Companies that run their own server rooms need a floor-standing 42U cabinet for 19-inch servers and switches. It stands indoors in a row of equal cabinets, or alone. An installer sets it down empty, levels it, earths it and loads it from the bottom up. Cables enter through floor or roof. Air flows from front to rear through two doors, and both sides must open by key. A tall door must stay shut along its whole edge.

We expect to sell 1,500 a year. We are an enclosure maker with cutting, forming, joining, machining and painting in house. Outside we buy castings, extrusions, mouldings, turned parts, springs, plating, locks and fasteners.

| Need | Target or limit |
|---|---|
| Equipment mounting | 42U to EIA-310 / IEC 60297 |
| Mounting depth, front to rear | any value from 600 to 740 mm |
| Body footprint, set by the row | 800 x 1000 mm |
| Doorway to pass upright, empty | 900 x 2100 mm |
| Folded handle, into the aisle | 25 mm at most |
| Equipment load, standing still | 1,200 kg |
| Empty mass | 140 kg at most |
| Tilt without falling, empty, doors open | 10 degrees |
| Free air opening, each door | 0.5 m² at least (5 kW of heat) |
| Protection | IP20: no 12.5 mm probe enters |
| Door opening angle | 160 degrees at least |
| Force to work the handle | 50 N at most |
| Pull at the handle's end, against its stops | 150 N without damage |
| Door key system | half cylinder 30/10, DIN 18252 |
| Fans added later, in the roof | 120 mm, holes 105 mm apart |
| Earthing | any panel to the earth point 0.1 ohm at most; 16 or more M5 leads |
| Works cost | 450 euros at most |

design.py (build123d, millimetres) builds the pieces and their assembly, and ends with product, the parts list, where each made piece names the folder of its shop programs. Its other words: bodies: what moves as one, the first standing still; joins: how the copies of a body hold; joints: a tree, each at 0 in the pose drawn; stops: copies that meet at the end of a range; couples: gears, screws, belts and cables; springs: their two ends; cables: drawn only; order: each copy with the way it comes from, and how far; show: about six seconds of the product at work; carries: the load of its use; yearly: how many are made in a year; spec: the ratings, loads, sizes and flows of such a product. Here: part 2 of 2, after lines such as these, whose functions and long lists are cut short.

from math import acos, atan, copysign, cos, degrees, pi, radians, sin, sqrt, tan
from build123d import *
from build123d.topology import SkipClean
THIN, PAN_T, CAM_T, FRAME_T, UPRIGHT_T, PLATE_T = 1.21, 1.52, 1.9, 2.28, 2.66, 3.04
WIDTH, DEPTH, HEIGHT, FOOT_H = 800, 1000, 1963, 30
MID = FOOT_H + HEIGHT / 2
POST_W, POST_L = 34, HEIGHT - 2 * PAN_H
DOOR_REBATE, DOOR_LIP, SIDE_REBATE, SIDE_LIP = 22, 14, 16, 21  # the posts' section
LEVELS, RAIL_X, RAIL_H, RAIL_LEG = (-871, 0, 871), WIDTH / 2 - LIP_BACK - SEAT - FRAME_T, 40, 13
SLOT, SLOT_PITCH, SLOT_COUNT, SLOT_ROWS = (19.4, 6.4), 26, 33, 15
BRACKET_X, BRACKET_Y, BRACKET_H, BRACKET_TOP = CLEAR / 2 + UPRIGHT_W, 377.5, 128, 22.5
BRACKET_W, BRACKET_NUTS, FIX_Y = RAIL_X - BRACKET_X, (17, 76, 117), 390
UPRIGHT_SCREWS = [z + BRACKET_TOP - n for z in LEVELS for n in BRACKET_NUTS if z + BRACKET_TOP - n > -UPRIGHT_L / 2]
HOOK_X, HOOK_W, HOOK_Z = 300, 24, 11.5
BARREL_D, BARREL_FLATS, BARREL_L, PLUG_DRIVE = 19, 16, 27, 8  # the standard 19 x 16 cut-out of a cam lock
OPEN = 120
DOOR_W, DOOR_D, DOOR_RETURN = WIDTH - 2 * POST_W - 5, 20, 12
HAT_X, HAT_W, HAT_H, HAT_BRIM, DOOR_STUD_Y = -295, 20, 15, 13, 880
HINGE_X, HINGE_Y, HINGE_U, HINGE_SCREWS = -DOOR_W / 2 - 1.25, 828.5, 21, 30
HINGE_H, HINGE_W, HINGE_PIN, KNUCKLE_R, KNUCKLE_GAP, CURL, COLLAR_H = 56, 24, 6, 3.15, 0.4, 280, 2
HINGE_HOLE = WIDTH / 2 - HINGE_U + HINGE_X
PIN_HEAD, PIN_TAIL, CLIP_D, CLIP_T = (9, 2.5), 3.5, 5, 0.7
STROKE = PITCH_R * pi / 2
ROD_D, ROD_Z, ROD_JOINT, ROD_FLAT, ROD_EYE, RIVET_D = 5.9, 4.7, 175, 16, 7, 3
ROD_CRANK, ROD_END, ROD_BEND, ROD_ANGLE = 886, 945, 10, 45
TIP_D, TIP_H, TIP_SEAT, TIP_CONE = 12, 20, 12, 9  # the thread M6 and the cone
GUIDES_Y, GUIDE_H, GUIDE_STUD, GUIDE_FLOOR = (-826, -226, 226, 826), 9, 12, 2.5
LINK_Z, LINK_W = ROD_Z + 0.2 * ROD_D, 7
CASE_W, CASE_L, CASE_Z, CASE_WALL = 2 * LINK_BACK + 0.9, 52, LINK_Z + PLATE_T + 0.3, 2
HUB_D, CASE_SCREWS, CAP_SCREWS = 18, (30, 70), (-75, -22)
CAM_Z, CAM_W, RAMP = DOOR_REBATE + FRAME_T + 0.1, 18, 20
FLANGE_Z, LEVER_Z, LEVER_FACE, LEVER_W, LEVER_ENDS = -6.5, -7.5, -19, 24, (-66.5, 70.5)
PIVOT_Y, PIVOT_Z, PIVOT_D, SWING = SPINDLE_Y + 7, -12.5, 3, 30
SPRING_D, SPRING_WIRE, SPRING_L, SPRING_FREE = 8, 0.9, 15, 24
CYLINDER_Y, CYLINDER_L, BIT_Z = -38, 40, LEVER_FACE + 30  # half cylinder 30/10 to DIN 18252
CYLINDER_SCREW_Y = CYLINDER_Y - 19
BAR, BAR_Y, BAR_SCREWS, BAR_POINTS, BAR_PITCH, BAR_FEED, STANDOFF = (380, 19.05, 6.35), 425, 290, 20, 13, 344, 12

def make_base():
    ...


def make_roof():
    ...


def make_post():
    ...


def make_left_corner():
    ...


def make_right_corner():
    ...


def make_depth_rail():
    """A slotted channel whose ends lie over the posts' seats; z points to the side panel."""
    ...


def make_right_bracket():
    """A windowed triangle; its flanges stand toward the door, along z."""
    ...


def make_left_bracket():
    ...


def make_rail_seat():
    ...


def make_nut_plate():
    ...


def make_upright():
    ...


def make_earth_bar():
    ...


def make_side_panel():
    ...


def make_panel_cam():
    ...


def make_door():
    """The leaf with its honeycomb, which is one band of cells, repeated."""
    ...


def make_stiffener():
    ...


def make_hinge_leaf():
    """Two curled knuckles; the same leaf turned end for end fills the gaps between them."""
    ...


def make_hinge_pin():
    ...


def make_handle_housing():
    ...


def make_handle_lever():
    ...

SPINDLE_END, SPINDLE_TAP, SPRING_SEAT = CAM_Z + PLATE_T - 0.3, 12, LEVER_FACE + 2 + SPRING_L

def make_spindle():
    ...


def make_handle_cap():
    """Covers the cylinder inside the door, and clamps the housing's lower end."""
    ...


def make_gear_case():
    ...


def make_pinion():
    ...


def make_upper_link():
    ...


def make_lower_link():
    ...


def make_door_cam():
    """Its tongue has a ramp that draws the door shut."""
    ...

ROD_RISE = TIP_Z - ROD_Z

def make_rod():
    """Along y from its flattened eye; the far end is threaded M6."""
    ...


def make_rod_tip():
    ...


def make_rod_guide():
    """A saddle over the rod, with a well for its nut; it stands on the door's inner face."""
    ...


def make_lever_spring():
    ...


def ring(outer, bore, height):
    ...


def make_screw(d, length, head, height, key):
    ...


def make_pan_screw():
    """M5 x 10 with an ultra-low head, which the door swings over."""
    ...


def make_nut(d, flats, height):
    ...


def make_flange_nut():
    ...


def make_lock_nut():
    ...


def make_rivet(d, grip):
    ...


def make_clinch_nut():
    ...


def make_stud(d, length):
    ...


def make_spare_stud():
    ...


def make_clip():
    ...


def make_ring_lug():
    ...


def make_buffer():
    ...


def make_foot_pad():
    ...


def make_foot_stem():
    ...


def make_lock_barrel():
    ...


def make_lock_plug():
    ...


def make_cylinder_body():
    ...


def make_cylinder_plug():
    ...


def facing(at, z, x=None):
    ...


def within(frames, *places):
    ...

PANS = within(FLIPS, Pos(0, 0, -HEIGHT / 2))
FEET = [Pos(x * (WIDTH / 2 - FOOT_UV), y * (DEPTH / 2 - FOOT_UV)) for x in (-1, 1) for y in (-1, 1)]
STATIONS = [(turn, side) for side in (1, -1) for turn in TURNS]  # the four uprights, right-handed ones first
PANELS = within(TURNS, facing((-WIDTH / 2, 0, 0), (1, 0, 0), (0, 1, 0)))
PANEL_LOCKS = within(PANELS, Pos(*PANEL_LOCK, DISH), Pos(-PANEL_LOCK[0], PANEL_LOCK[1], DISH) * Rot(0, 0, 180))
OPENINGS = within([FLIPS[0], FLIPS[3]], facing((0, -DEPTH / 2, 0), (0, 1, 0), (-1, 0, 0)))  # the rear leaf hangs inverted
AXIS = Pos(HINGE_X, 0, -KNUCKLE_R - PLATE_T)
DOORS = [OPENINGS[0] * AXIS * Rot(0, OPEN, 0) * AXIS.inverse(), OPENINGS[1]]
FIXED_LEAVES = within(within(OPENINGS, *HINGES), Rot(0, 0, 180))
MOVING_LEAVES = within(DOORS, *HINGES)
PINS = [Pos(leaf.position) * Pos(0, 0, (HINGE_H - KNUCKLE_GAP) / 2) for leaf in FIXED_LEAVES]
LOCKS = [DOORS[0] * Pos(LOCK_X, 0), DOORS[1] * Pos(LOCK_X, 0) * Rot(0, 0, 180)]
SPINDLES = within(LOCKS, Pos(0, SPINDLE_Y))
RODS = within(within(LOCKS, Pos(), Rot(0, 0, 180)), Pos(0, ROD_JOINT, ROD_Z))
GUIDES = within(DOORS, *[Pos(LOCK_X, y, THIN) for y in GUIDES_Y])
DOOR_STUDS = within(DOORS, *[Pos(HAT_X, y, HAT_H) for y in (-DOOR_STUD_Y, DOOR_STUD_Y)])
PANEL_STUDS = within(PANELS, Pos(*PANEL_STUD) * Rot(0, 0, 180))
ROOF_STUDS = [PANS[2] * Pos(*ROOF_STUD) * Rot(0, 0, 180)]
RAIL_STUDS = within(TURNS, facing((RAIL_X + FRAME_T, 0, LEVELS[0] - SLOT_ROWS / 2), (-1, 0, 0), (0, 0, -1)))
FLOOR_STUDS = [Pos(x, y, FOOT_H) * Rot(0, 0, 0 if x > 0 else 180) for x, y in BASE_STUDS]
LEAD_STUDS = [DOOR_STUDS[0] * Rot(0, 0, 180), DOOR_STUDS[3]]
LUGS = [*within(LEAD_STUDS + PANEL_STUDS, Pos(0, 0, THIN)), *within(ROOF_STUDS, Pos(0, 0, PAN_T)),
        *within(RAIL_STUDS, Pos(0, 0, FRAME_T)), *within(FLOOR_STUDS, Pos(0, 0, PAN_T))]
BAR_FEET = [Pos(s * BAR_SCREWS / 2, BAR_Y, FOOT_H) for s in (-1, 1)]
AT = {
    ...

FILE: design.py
    "Upright screw": [turn * facing((s * (BRACKET_X - UPRIGHT_T), -FIX_Y, z), (-s, 0, 0)) for turn, s in STATIONS for z in UPRIGHT_SCREWS],

    "Clamp screw": [turn * facing((s * (RAIL_X - PLATE_T), -FIX_Y, z + row * SLOT_ROWS / 2), (-s, 0, 0))
                    for turn, s in STATIONS for z in LEVELS for row in (-1, 1)],
    "Nut plate": [turn * facing((s * (RAIL_X + FRAME_T), -FIX_Y, z), (s, 0, 0), (0, 1, 0)) for turn, s in STATIONS for z in LEVELS],
    "Standoff": BAR_FEET, "Bar screw": within(BAR_FEET, Pos(0, 0, STANDOFF + BAR[2])),
    "Earth stud": LEAD_STUDS + FLOOR_STUDS, "Spare stud": DOOR_STUDS[1:3], "Panel stud": PANEL_STUDS + ROOF_STUDS,
    "Earth screw": within(RAIL_STUDS, Rot(180, 0, 0)),
    "Ring lug": LUGS, "Earth nut": within(LUGS, Pos(0, 0, 1)),
    "Side panel": PANELS, "Lock barrel": PANEL_LOCKS, "Lock plug": PANEL_LOCKS, "Panel cam": PANEL_LOCKS,
    "Barrel nut": within(PANEL_LOCKS, Pos(0, 0, THIN)),
    "Cam washer": within(SPINDLES, Pos(0, 0, CAM_Z + PLATE_T)) + within(PANEL_LOCKS, Pos(0, 0, BARREL_L + CAM_T)),
    "Door": DOORS, "Stiffener": within(DOORS, Pos(HAT_X, 0, THIN)),
    "Hinge leaf": MOVING_LEAVES + FIXED_LEAVES,
    **{name: within(leaves, *[Pos(HINGE_HOLE, s * HINGE_SCREWS / 2, KNUCKLE_R + PLATE_T + t) for s in (-1, 1)])
       for name, leaves, t in (("Door screw", MOVING_LEAVES, THIN), ("Hinge screw", FIXED_LEAVES, FRAME_T))},
    "Hinge pin": PINS, "Pin clip": within(PINS, Pos(0, 0, -HINGE_H - CLIP_T) * Rot(0, 0, 180)),
    "Buffer": within(OPENINGS, *[Pos(DOOR_W / 2 - DOOR_RETURN / 2, y, DOOR_REBATE) for y in (-700, 700)]),
    "Handle housing": LOCKS, "Handle lever": LOCKS, "Handle cap": LOCKS, "Cylinder body": LOCKS,
    "Cylinder plug": within(LOCKS, Pos(0, CYLINDER_Y)),
    "Cylinder screw": within(LOCKS, facing((8.65, CYLINDER_SCREW_Y, BIT_Z), (1, 0, 0))),
    "Pivot pin": within(LOCKS, facing((-LEVER_W / 2, PIVOT_Y, PIVOT_Z), (1, 0, 0))),
    "Lever spring": within(SPINDLES, Pos(0, 0, SPRING_SEAT - SPRING_L)),
    "Spindle": SPINDLES, "Pinion": SPINDLES, "Gear case": SPINDLES,
    "Case screw": within(LOCKS, *[Pos(0, y, CASE_Z + CASE_WALL) for y in CASE_SCREWS + CAP_SCREWS]),
    "Door cam": [spindle * Pos(0, 0, CAM_Z) * Rot(0, 0, turn) for spindle, turn in zip(SPINDLES, (0, 180))],
    "Upper link": within(SPINDLES, Pos(0, 0, LINK_Z) * Rot(0, 0, 180)), "Lower link": within(SPINDLES, Pos(0, 0, LINK_Z)),
    "Rod": RODS, "Rivet": within(RODS, Pos(0, 0, LINK_Z + PLATE_T - ROD_Z)),
    "Rod tip": within(RODS, facing((0, ROD_END - ROD_JOINT - TIP_SEAT, ROD_RISE), (0, 1, 0))),
    "Rod guide": GUIDES, "Guide stud": within(GUIDES, Pos(GUIDE_STUD, 0, -THIN)), "Guide nut": within(GUIDES, Pos(GUIDE_STUD, 0, GUIDE_FLOOR)),
}
AT["Cam screw"] = within(AT["Cam washer"], Pos(0, 0, 1.2))


def placed(name, piece):
    return [place * piece for place in AT[name]]


if __name__ == "__main__":
    m6, m5 = make_screw(6, 12, 10.5, 3.3, 4), make_screw(5, 10, 9.5, 2.75, 3)
    assembly = Compound(children=[
        PANS[0] * make_base(),  # Base-1
        PANS[2] * make_roof(),  # Roof-1
        *placed("Post", make_post()),  # Post
        *placed("Post nut", make_clinch_nut()),  # Post nut
        *placed("Rail seat", make_rail_seat()),  # Rail seat
        *placed("Left corner", make_left_corner()),  # Left corner
        *placed("Right corner", make_right_corner()),  # Right corner
        *placed("Pan screw", make_pan_screw()),  # Pan screw
        *placed("Lug screw", m6),  # Lug screw
        *placed("Foot pad", make_foot_pad()),  # Foot pad
        *placed("Foot stem", make_foot_stem()),  # Foot stem
        *placed("Foot nut", make_nut(12, 18, 6)),  # Foot nut
        *placed("Depth rail", make_depth_rail()),  # Depth rail
        *placed("Rail screw", m6),  # Rail screw
        *placed("Upright", make_upright()),  # Upright
        *placed("Right bracket", make_right_bracket()),  # Right bracket
        *placed("Left bracket", make_left_bracket()),  # Left bracket
        *placed("Clinch nut", make_clinch_nut()),  # Clinch nut
        *placed("Upright screw", make_screw(6, 10, 10.5, 3.3, 4)),  # Upright screw
        *placed("Clamp screw", m6),  # Clamp screw
        *placed("Nut plate", make_nut_plate()),  # Nut plate
        Pos(0, BAR_Y, FOOT_H + STANDOFF) * make_earth_bar(),  # Earth bar-1
        *placed("Standoff", ring(7.1, 5, STANDOFF)),  # Standoff
        *placed("Bar screw", make_screw(5, 12, 9.5, 2.75, 3)),  # Bar screw
        *placed("Earth stud", make_stud(6, 20)),  # Earth stud
        *placed("Panel stud", make_stud(6, 12)),  # Panel stud
        *placed("Earth screw", m6),  # Earth screw
        *placed("Spare stud", make_spare_stud()),  # Spare stud
        *placed("Ring lug", make_ring_lug()),  # Ring lug
        *placed("Earth nut", make_flange_nut()),  # Earth nut
        *placed("Side panel", make_side_panel()),  # Side panel
        *placed("Lock barrel", make_lock_barrel()),  # Lock barrel
        *placed("Lock plug", make_lock_plug()),  # Lock plug
        *placed("Barrel nut", make_nut(BARREL_D, 22, 4)),  # Barrel nut
        *placed("Panel cam", make_panel_cam()),  # Panel cam
        *placed("Cam washer", ring(14.2, 4.1, 1.2)),  # Cam washer
        *placed("Cam screw", make_screw(4, 10, 7.6, 2.2, 2.5)),  # Cam screw
        *placed("Door", make_door()),  # Door
        *placed("Stiffener", make_stiffener()),  # Stiffener
        *placed("Hinge leaf", make_hinge_leaf()),  # Hinge leaf
        *placed("Door screw", make_screw(5, 6, 9.5, 2.75, 3)),  # Door screw
        *placed("Hinge screw", make_screw(5, 8, 9.5, 2.75, 3)),  # Hinge screw
        *placed("Hinge pin", make_hinge_pin()),  # Hinge pin
        *placed("Pin clip", make_clip()),  # Pin clip
        *placed("Buffer", make_buffer()),  # Buffer
        *placed("Handle housing", make_handle_housing()),  # Handle housing
        *placed("Handle lever", make_handle_lever()),  # Handle lever
        *placed("Handle cap", make_handle_cap()),  # Handle cap
        *placed("Cylinder body", make_cylinder_body()),  # Cylinder body
        *placed("Cylinder plug", make_cylinder_plug()),  # Cylinder plug
        *placed("Cylinder screw", m5),  # Cylinder screw
        *placed("Pivot pin", ring(PIVOT_D + 0.08, 1.9, LEVER_W)),  # Pivot pin
        *placed("Lever spring", make_lever_spring()),  # Lever spring
        *placed("Spindle", make_spindle()),  # Spindle
        *placed("Pinion", make_pinion()),  # Pinion
        *placed("Gear case", make_gear_case()),  # Gear case
        *placed("Case screw", make_screw(3.5, 10, 6.1, 2.4, 2)),  # Case screw
        *placed("Door cam", make_door_cam()),  # Door cam
        *placed("Upper link", make_upper_link()),  # Upper link
        *placed("Lower link", make_lower_link()),  # Lower link
        *placed("Rod", make_rod()),  # Rod
        *placed("Rivet", make_rivet(RIVET_D, 0.4 * ROD_D + PLATE_T)),  # Rivet
        *placed("Rod tip", make_rod_tip()),  # Rod tip
        *placed("Rod guide", make_rod_guide()),  # Rod guide
        *placed("Guide stud", make_stud(4, 10)),  # Guide stud
        *placed("Guide nut", make_lock_nut()),  # Guide nut
    ])


# ---------------------------------------------------------------- product

def copies(*pieces, share=0, of=1):
    """The names of these pieces' copies, or one of so many equal shares of each."""
    return [f"{piece}-{i + 1}" for piece in pieces for i in range(share * len(AT[piece]) // of, (share + 1) * len(AT[piece]) // of)]


def place_of(copy):
    piece, _, number = copy.rpartition("-")
    return AT[piece][int(number) - 1]


def point(place, *xyz):
    return [round(c, 3) + 0 for c in (place * Pos(*xyz)).position]


def way(place, *xyz):
    return [round(c, 4) + 0 for c in (place * Pos(*xyz)).position - place.position]


def put(names, *moves, then=lambda at: []):
    """Steps that bring copies in. The moves lead from each one's place outward, in its own axes; then come those in the cabinet's."""
    steps = {}
    for name in names:
        place = place_of(name)
        path = [way(place, *move) for move in moves or [(0, 0, 30)]] + then(place.position)
        steps.setdefault(tuple(map(tuple, path)), []).append(name)
    return [{"put": names, "path": path} for path, names in steps.items()]


def by_near_door(at):
    return [(0, copysign(150, at.Y), 0)]


def over_sill(at):
    return [(0, 0, copysign(100, MID - at.Z))] + by_near_door(at)


def through_cabinet(at):
    return [(300, 0, 0), (0, 0, copysign(100, MID - at.Z)), (0, -1.1 * DEPTH, 0)]


def aside(name, first, steps, *path):
    return [{"group": name, "steps": [{"put": [first]}] + steps}, {"put": ["@" + name], "path": path}]


def joint(name, kind, on, moves, place, axis, span, **more):
    return {"name": name, "type": kind, "on": on, "moves": moves, "at": point(place, 0, 0, 0), "axis": way(place, *axis), "range": span, **more}


def corner_steps(pan):
    """Each corner is slid under the pan's returns, then screwed."""
    steps = [step for piece, s in (("Left corner", 1), ("Right corner", -1))
             for step in put(copies(piece, share=pan, of=2), (0, DOOR_REBATE + 0.2, 0), (s * 20, 0, 0), (0, 0, 60))]
    return steps + put(copies("Pan screw", share=pan, of=2))


def earthing(i, stud):
    """A stud, with the lug and nut of an earth lead, and the steps that fit them."""
    lug, nut = copies("Ring lug", "Earth nut", share=i, of=len(LUGS))
    return [stud, lug, nut], [*put([stud], BELOW), *put([lug]), *put([nut])]


Z, OUT, BELOW = (0, 0, 1), (0, 0, 60), (0, 0, -60)
STUDS, SPARES, BRACKETS = copies("Earth stud"), copies("Spare stud"), copies("Right bracket", "Left bracket")
WIDE_OPEN = 180 + 2 * degrees(atan((KNUCKLE_R - COLLAR_H) / (HINGE_HOLE + (5 + PLATE_T) / 2)))
SLIDE, TILT, FOOT_TURNS = (SLOT[0] - 6) / 2, 20.5, 4
bodies, joints, stops, couples, springs = {"frame": []}, [], [], [], []
joins = [[c, "Base-1", "press"] for c in STUDS[2:] + copies("Standoff")] + [["Panel stud-3", "Roof-1", "press"]]  # studs and nuts in sheet are self-clinching
joins += [[c, BRACKETS[i // 3], "press"] for i, c in enumerate(copies("Clinch nut"))]
joins += [[c, f"Post-{post}", "glue"] for c, post in zip(copies("Buffer"), (1, 1, 4, 4))]

order = [{"put": ["Base-1"]}, *put(STUDS[2:] + copies("Standoff"), BELOW), *corner_steps(0)]
order += put(copies("Ring lug", share=1, of=2)) + put(copies("Earth nut", share=1, of=2))
for i in range(4):
    foot, (pad, stem, nut) = f"foot {i + 1}", copies("Foot pad", "Foot stem", "Foot nut", share=i, of=4)
    bodies[foot], bodies[foot + " nut"], slack = [pad, stem], [nut], 360 * FOOT_TURNS
    levelling = {"pitch": 1.75, "holds_by": [nut, "Base-1"]}
    joints += [joint(foot + " level", "screw", "frame", foot, FEET[i], (0, 0, -1), [-slack, slack], after={foot + " lock": slack}, **levelling),
               joint(foot + " lock", "screw", foot, foot + " nut", FEET[i], (0, 0, -1), [0, slack], **levelling)]
    order += [{"group": foot, "steps": [{"put": [pad, stem]}, *put([nut], OUT)]}, {"put": ["@" + foot], "path": [BELOW]}]
order += [{"put": ["Earth bar-1"], "path": [OUT]}, *put(copies("Bar screw"))]
for i, post in enumerate(copies("Post")):
    seats, nuts = (copies(p, share=i, of=4) for p in ("Rail seat", "Post nut"))
    joins += [[c, post, "weld"] for c in seats] + [[c, post, "press"] for c in nuts]
    order += aside(post.lower(), post, put(seats) + put(nuts), OUT)
order += [*put(copies("Depth rail"), BELOW, then=lambda at: [(0, 0, HEIGHT)]), *put(copies("Rail screw"), OUT, then=by_near_door)]
for i, screw in enumerate(copies("Earth screw")):
    order += put([screw], OUT) + earthing(5 + i, screw)[1][1:]

for i, name in enumerate(("front right", "rear left", "front left", "rear right")):
    upright, brackets, rail = f"Upright-{i + 1}", BRACKETS[3 * i:3 * i + 3], f"Depth rail-{(1, 4, 4, 1)[i]}"
    nuts, screws, clamps, plates = (copies(p, share=i, of=4) for p in ("Clinch nut", "Upright screw", "Clamp screw", "Nut plate"))
    pair = name.split()[0] + " uprights"  # each upright slides by itself, and the fitter sets a pair to one depth
    if pair not in bodies:  # the range is one slot; with the screws moved to other holes and slots it is the whole rail, without steps
        joints += [joint(pair + " depth", "slide", "frame", pair, Pos(place_of(clamps[2]).position), (0, 1, 0), [-SLIDE, SLIDE], holds_by=[brackets[0], rail])]
        stops += [{"joint": pair + " depth", "at": at, "between": [clamps[0], rail]} for at in (-SLIDE, SLIDE)]
    bodies.setdefault(pair, []).extend([upright, *brackets, *nuts, *screws, *clamps, *plates])
    inward, outward = way(place_of(clamps[0]), 0, 0, 10), way(place_of(clamps[0]), *BELOW)
    steps = [step for k, bracket in enumerate(brackets) for step in aside(bracket.lower(), bracket, put(nuts[3 * k:3 * k + 3], (0, 0, 10)), outward)]
    order += [*aside(name, upright, steps + put(screws), inward, (0, 0, HEIGHT)), *put(plates), *put(clamps, (0, 0, 30), then=by_near_door)]
order += [*aside("roof", "Roof-1", earthing(4, "Panel stud-3")[1] + corner_steps(1), OUT), *put(copies("Lug screw"), OUT, then=over_sill), *put(copies("Buffer"), BELOW)]

for i, name in enumerate(("left panel", "right panel")):
    panel, frame, (lead, steps) = f"Side panel-{i + 1}", PANELS[i], earthing(2 + i, f"Panel stud-{i + 1}")
    bodies[name] = [panel, *lead, *copies("Lock barrel", "Barrel nut", share=i, of=2)]
    joins += [[lead[0], panel, "press"]]
    cams, unlocked = [], {}
    for k in 2 * i, 2 * i + 1:
        barrel, plug, nut, cam = copies("Lock barrel", "Lock plug", "Barrel nut", "Panel cam", share=k, of=4)
        cam_set = [cam, *copies("Cam washer", "Cam screw", share=2 + k, of=6)]
        bodies[f"panel cam {k + 1}"], unlocked[f"panel lock {k + 1}"] = [plug, *cam_set], 90
        joints += [joint(f"panel lock {k + 1}", "hinge", name, f"panel cam {k + 1}", PANEL_LOCKS[k], Z, [0, 90], holds_by=[plug, barrel])]
        steps += [*put([barrel, plug], BELOW), *put([nut])]
        cams += put(cam_set[:1], OUT, then=by_near_door) + put(cam_set[1:2], OUT, then=by_near_door) + put(cam_set[2:], OUT, then=by_near_door)
    heel = frame * Pos(0, -POST_L / 2, HOOK_Z - THIN)
    joints += [joint(name + " tilt", "hinge", "frame", name, heel, (-1, 0, 0), [0, TILT], after=unlocked, lifts_off=True, holds_by=[f"Panel cam-{2 * i + 1}", f"Post-{(4, 3)[i]}"])]
    group, hang = aside(name, panel, steps, way(frame, 0, 14, -1.2), way(frame, *BELOW))
    order += [group, {**hang, "turn": {"at": point(heel, 0, 0, 0), "axis": way(heel, -1, 0, 0), "angle": 5}}, *cams]

for i, side in (1, "rear"), (0, "front"):  # a door also comes off its pins, and hangs inverted on the other post
    def one(*pieces):
        return copies(*pieces, share=i, of=2)
    door, stiffener, housing, lever, spindle, pinion, plug, spring, pin = one(
        "Door", "Stiffener", "Handle housing", "Handle lever", "Spindle", "Pinion", "Cylinder plug", "Lever spring", "Pivot pin")
    cam_set = one("Door cam") + copies("Cam washer", "Cam screw", share=i, of=6)
    leaves, fixed = copies("Hinge leaf", share=i, of=4), copies("Hinge leaf", share=2 + i, of=4)
    door_screws, post_screws = one("Door screw"), one("Hinge screw")
    lock, shut, (lead, steps) = LOCKS[i], (-OPEN, 0)[i], earthing(i, STUDS[i])
    bodies[side + " door"] = [*one("Door", "Stiffener", "Handle housing", "Handle cap", "Gear case", "Case screw", "Rod guide", "Guide stud", "Guide nut"),
                              *leaves, *door_screws, *lead, SPARES[i]]
    bodies[side + " spindle"] = [spindle, pinion, spring, *cam_set]
    bodies[side + " lever"] = one("Handle lever", "Pivot pin", "Cylinder body", "Cylinder screw")
    bodies[side + " plug"] = [plug]
    freed, lifted = {side + " key": 90}, {side + " lift": SWING}
    joints += [joint(side + " swing", "hinge", "frame", side + " door", OPENINGS[i] * AXIS, (0, 1, 0), [shut, shut + WIDE_OPEN], after={**lifted, side + " turn": 90}, holds_by="hand"),
               joint(side + " turn", "hinge", side + " door", side + " spindle", SPINDLES[i], Z, [0, 90], after=lifted, holds_by="hand"),
               joint(side + " lift", "hinge", side + " spindle", side + " lever", lock * Pos(0, PIVOT_Y, PIVOT_Z), (1, 0, 0), [0, SWING], after=freed, holds_by=[plug, housing]),
               joint(side + " key", "hinge", side + " lever", side + " plug", place_of(plug), Z, [0, 90], holds_by=one("Cylinder plug", "Cylinder body"))]
    stops += [{"joint": side + " swing", "at": shut + WIDE_OPEN, "between": [leaves[0], fixed[0]]},  # shut, it stops 0.5 into its two buffers
              {"joint": side + " lift", "at": SWING, "between": [lever, spindle]},
              *[{"joint": side + " turn", "at": at, "between": [spindle, housing]} for at in (0, 90)]]
    springs += [{"copy": spring, "from": [side + " spindle", point(place_of(spring), 0, 0, SPRING_L)], "to": [side + " lever", point(place_of(spring), 0, 0, 0)]}]
    joins += [[stiffener, door, "weld"], [pin, lever, "press"]]  # the stiffener is spot-welded
    joins += [[c, stiffener, "press"] for c in (lead[0], SPARES[i])] + [[c, door, "press"] for c in one("Guide stud")]
    steps = [*put(one("Guide stud"), BELOW), *aside(side + " stiffener", stiffener, put([lead[0], SPARES[i]], BELOW), way(lock, *OUT)), *steps[1:],
             *put(leaves, BELOW), *put(door_screws), *put([housing], BELOW),
             *aside(side + " handle", spindle, put([spring], BELOW) + put([lever], BELOW) + put([pin], BELOW), way(lock, *BELOW)),
             *put(one("Cylinder body", "Cylinder plug"), OUT), *put(one("Cylinder screw"), (0, 0, 20))]
    steps += put([pinion]) + put(one("Handle cap")) + put(one("Case screw")[2:])
    hinge = OPENINGS[i] * AXIS
    group, hang = aside(side + " door", door, steps, way(hinge * Rot(0, OPEN, 0), 60, 0, 0))
    hang |= {"turn": {"at": point(hinge, 0, 0, 0), "axis": way(hinge, 0, 1, 0), "angle": OPEN}} if side == "rear" else {}
    order += [*put(fixed, BELOW), *put(post_screws, (0, 0, 10), (-4, 0, 0), (0, 0, 42), (-60, 0, 0), then=by_near_door),
              group, hang, *put(one("Hinge pin"), (0, 0, 70)), *put(one("Pin clip"), (-15, 0, 0))]
    leave = (lambda at: [], through_cabinet)[i]
    for k, end in enumerate(("upper", "lower")):
        rod, tip, rivet = copies("Rod", "Rod tip", "Rivet", share=2 * i + k, of=4)
        link, name = one(end.title() + " link")[0], f"{side} {end} rod"
        bodies[name] = [rod, tip, link, rivet]
        joints += [joint(name + " stroke", "slide", side + " door", name, place_of(rod), (0, -1, 0), [0, STROKE])]
        couples += [{"follows": name + " stroke", "drive": side + " turn", "ratio": STROKE / 90, "between": [link, pinion]}]
        order += aside(name, rod, put([tip]) + put([link]) + put([rivet]), way(lock, 0, 0, 45), *leave(place_of(rod).position))  # the tip jams on its thread's end
    for names in one("Gear case"), one("Case screw")[:2], one("Rod guide"), one("Guide nut"), *[[c] for c in cam_set]:
        order += put(names, (0, 0, 40), then=leave)

BLACK, STEEL, STRONG, NYLON = "#2b2c2e paint", "steel DC01", "structural steel S355", "PA6-GF30"
MADE = {
    (STEEL, BLACK): ["Base", "Roof", "Side panel", "Door", "Stiffener"],
    (STRONG, BLACK): ["Post"],
    (STRONG, "zinc steel"): ["Depth rail", "Upright", "Right bracket", "Left bracket", "Door cam"],
    (STEEL, "zinc steel"): ["Panel cam", "Hinge leaf", "Upper link", "Lower link"],
    ("mild steel S235", BLACK): ["Rail seat"],
    ("mild steel S235", "zinc steel"): ["Rod", "Nut plate"],
    ("cold-heading steel C10C", "zinc steel"): ["Hinge pin"],
    ("aluminium A380", "aluminium"): ["Left corner", "Right corner"],
    ("zinc", "zinc"): ["Spindle", "Pinion", "Gear case"],
    ("zinc", BLACK): ["Handle lever"],
    (NYLON, "black plastic"): ["Handle housing", "Handle cap", "Rod guide"],
    ("acetal (POM)", "dark grey plastic"): ["Rod tip"],
    ("copper", "brass"): ["Earth bar"],
    ("spring steel", "steel"): ["Lever spring"],
}
BOUGHT = {  # door, hinge and cylinder screws have a locking patch
    "ISO7380 M6x12": ["Lug screw", "Rail screw", "Clamp screw", "Earth screw"], "ISO7380 M6x10": ["Upright screw"], "ISO7380 M5x12": ["Bar screw"],
    "ISO7380 M5x10": ["Cylinder screw"], "ISO7380 M5x8": ["Hinge screw"], "ISO7380 M5x6": ["Door screw"], "ISO7380 M4x10": ["Cam screw"],
    "ISO4035 M12": ["Foot nut"], "ISO10511 M4": ["Guide nut"], "CLINCH M6": ["Clinch nut", "Post nut"], "STANDOFF M5x12": ["Standoff"],
    "STUD M6x20": ["Earth stud"], "STUD M6x12": ["Panel stud"], "STUD M4x10": ["Guide stud"], "DIN6799 5": ["Pin clip"], "RIVET 3x5.4": ["Rivet"],
}
# Studs and nuts that are pressed in before the coat take its colour; threads and the seats of lugs and rails are masked
COLOURS = {"Earth stud": "copper", "Panel stud": BLACK, "Guide stud": BLACK, "Post nut": BLACK, "Door screw": "blackened steel", "Hinge screw": "blackened steel"}


def thread(d, pitch, start, end, male=True):
    return {"male": male, "d": d, "pitch": pitch, "from": start, "to": end}


pieces = {name: {"folder": name.lower().replace(" ", "_"), "material": material, "finish": finish} for (material, finish), group in MADE.items() for name in group}
pieces |= {name: {"bought": size, "finish": COLOURS.get(name, "zinc steel")} for size, group in BOUGHT.items() for name in group}
FOOT, CAM_LOCK, CYLINDER = "levelling foot M12 x 50, pad 40, 8 kN", "quarter-turn cam lock 19 x 16, keyed", "profile half cylinder 30/10 DIN 18252"
pieces |= {
    "Foot pad": {"bought": FOOT, "material": NYLON, "finish": "black plastic"},
    "Foot stem": {"bought": FOOT, "material": "steel", "finish": "zinc steel", "threads": [thread(12, 1.75, (0, 0, 17), (0, 0, 67))]},
    "Lock barrel": {"bought": CAM_LOCK, "material": "zinc", "finish": "chrome", "threads": [thread(BARREL_D, 1, (0, 0, 0), (0, 0, BARREL_L - 0.3))]},
    "Lock plug": {"bought": CAM_LOCK, "material": "zinc", "finish": "chrome", "threads": [thread(4, 0.7, (0, 0, BARREL_L + CAM_T - 0.2), (0, 0, BARREL_L - 10), False)]},
    "Barrel nut": {"bought": "thin nut M19 x 1", "material": "steel", "finish": "zinc steel", "threads": [thread(BARREL_D, 1, (0, 0, 0), (0, 0, 4), False)]},
    "Cylinder body": {"bought": CYLINDER, "material": "brass", "finish": "nickel", "threads": [thread(5, 0.8, (5, CYLINDER_SCREW_Y, BIT_Z), (-5, CYLINDER_SCREW_Y, BIT_Z), False)]},
    "Cylinder plug": {"bought": CYLINDER, "material": "brass", "finish": "nickel"},
    "Spare stud": {"bought": "self-clinching stud 6 x 20, for the lead of a reversed door", "material": "steel", "finish": "copper"},  # it has a thread M6
    "Earth nut": {"bought": "serrated flange nut M6 DIN 6923", "material": "steel", "finish": "zinc steel", "threads": [thread(6, 1, (0, 0, 0), (0, 0, 6), False)]},
    "Pan screw": {"bought": "ultra-low head socket screw M5 x 10, head 9 x 1.5", "material": "steel", "finish": "zinc steel", "threads": [thread(5, 0.8, (0, 0, 0), (0, 0, -10))]},
    "Case screw": {"bought": "blunt thread-forming screw for plastics 3.5 x 10", "material": "steel", "finish": "zinc steel", "threads": [thread(3.5, -1.57, (0, 0, 0), (0, 0, -10))]},
    "Pivot pin": {"bought": "slotted spring pin 3 x 24 ISO 8752", "material": "spring steel", "finish": "blackened steel"},  # 3.4 across before it is driven in
    "Buffer": {"bought": "FOOT 10x2.5"},
    "Cam washer": {"bought": "serrated lock washer M4, 14.2 x 1.2, NF E 25-511 L", "material": "steel", "finish": "zinc steel"},
    "Ring lug": {"bought": "ring terminal M6 of an earth lead 4 mm2", "material": "copper", "finish": "tin"},
}

LEADS = [  # the body that each earth lead leaves, and its way to the base, with slack where that body moves
    ("front door", [["front door", point(DOORS[0], HAT_X - 40, -DOOR_STUD_Y, 45), way(DOORS[0], -1, 0, 0.4)],
                    ["frame", (270, -470, 125), (-1, 1, -0.5)], ["frame", (300, -438, 55), (0.3, 0, -1)]]),
    ("rear door", [["frame", (110, 450, 110), (-1, -0.6, -0.6)], ["frame", (170, 370, 45), (0.7, -1, -0.1)], ["frame", (245, 290, 36), (0.2, -1, 0)]]),
    ("left panel", [["frame", (-340, 345, 60), (1, 0.3, -0.4)], ["frame", (-270, 330, 36), (1, -0.7, 0)]]),
    ("right panel", [["frame", (340, -345, 60), (-1, 0.3, -0.4)], ["frame", (270, -200, 36), (-0.2, 1, 0)]]),
    ("frame", [["frame", (358, -469, 1900), (0, 0, -1)], ["frame", (362, -469, 1000), (0, 0, -1)], ["frame", (358, -469, 150), (0, 0, -1)], ["frame", (230, -465, 42), (-1, 0, 0)]]),
    ("frame", [["frame", (320, 10, 40), (-1, 0, -0.2)]]),
    ("frame", [["frame", (-320, 10, 40), (1, 0, -0.2)]]),
]

product = {
    "name": "19-inch server cabinet 42U, 800 x 1000",
    "yearly": 1500,
    "pieces": pieces, "bodies": bodies, "joins": joins, "joints": joints, "stops": stops, "couples": couples, "springs": springs, "order": order,
    "cables": [{"d": 4, "finish": "#6f7d2a plastic", "through": [
        [body, point(start, 17, 0, 2.75), way(start, 1, 0, 0)], *route, ["frame", point(end, 17, 0, 2.75), way(end, -1, 0, 0)]]}
        for (body, route), start, end in zip(LEADS, LUGS, LUGS[len(LEADS):])],
    "show": [{"move": {"front key": 90}, "seconds": 0.4}, {"move": {"front lift": SWING}, "seconds": 0.4}, {"move": {"front turn": 90}, "seconds": 0.8},
             {"move": {"front swing": -OPEN}, "seconds": 2.4}, {"move": {"front turn": 0}, "seconds": 1},
             {"move": {"front lift": 0}, "seconds": 0.6}, {"move": {"front key": 0}, "seconds": 0.4}],
    "carries": [{"on": copies("Upright"), "newtons": 13340}],  # spread over all units, by equipment that also ties the left uprights to the right
    "spec": {"size": [None, None, FOOT_H + HEIGHT], "mates": [["Upright-1", "rack 19 posts"], ["Roof-1", "fan 120 seat"]],
             "air": {"in": [0, -1, 0], "watts": 5000, "rise": 15}, "rated_kg": 1360, "ip": 20,
             "work": [{"drive": "front turn", "by": "hand", "out": "front upper rod stroke", "travel": STROKE, "newtons": 50}]},
}
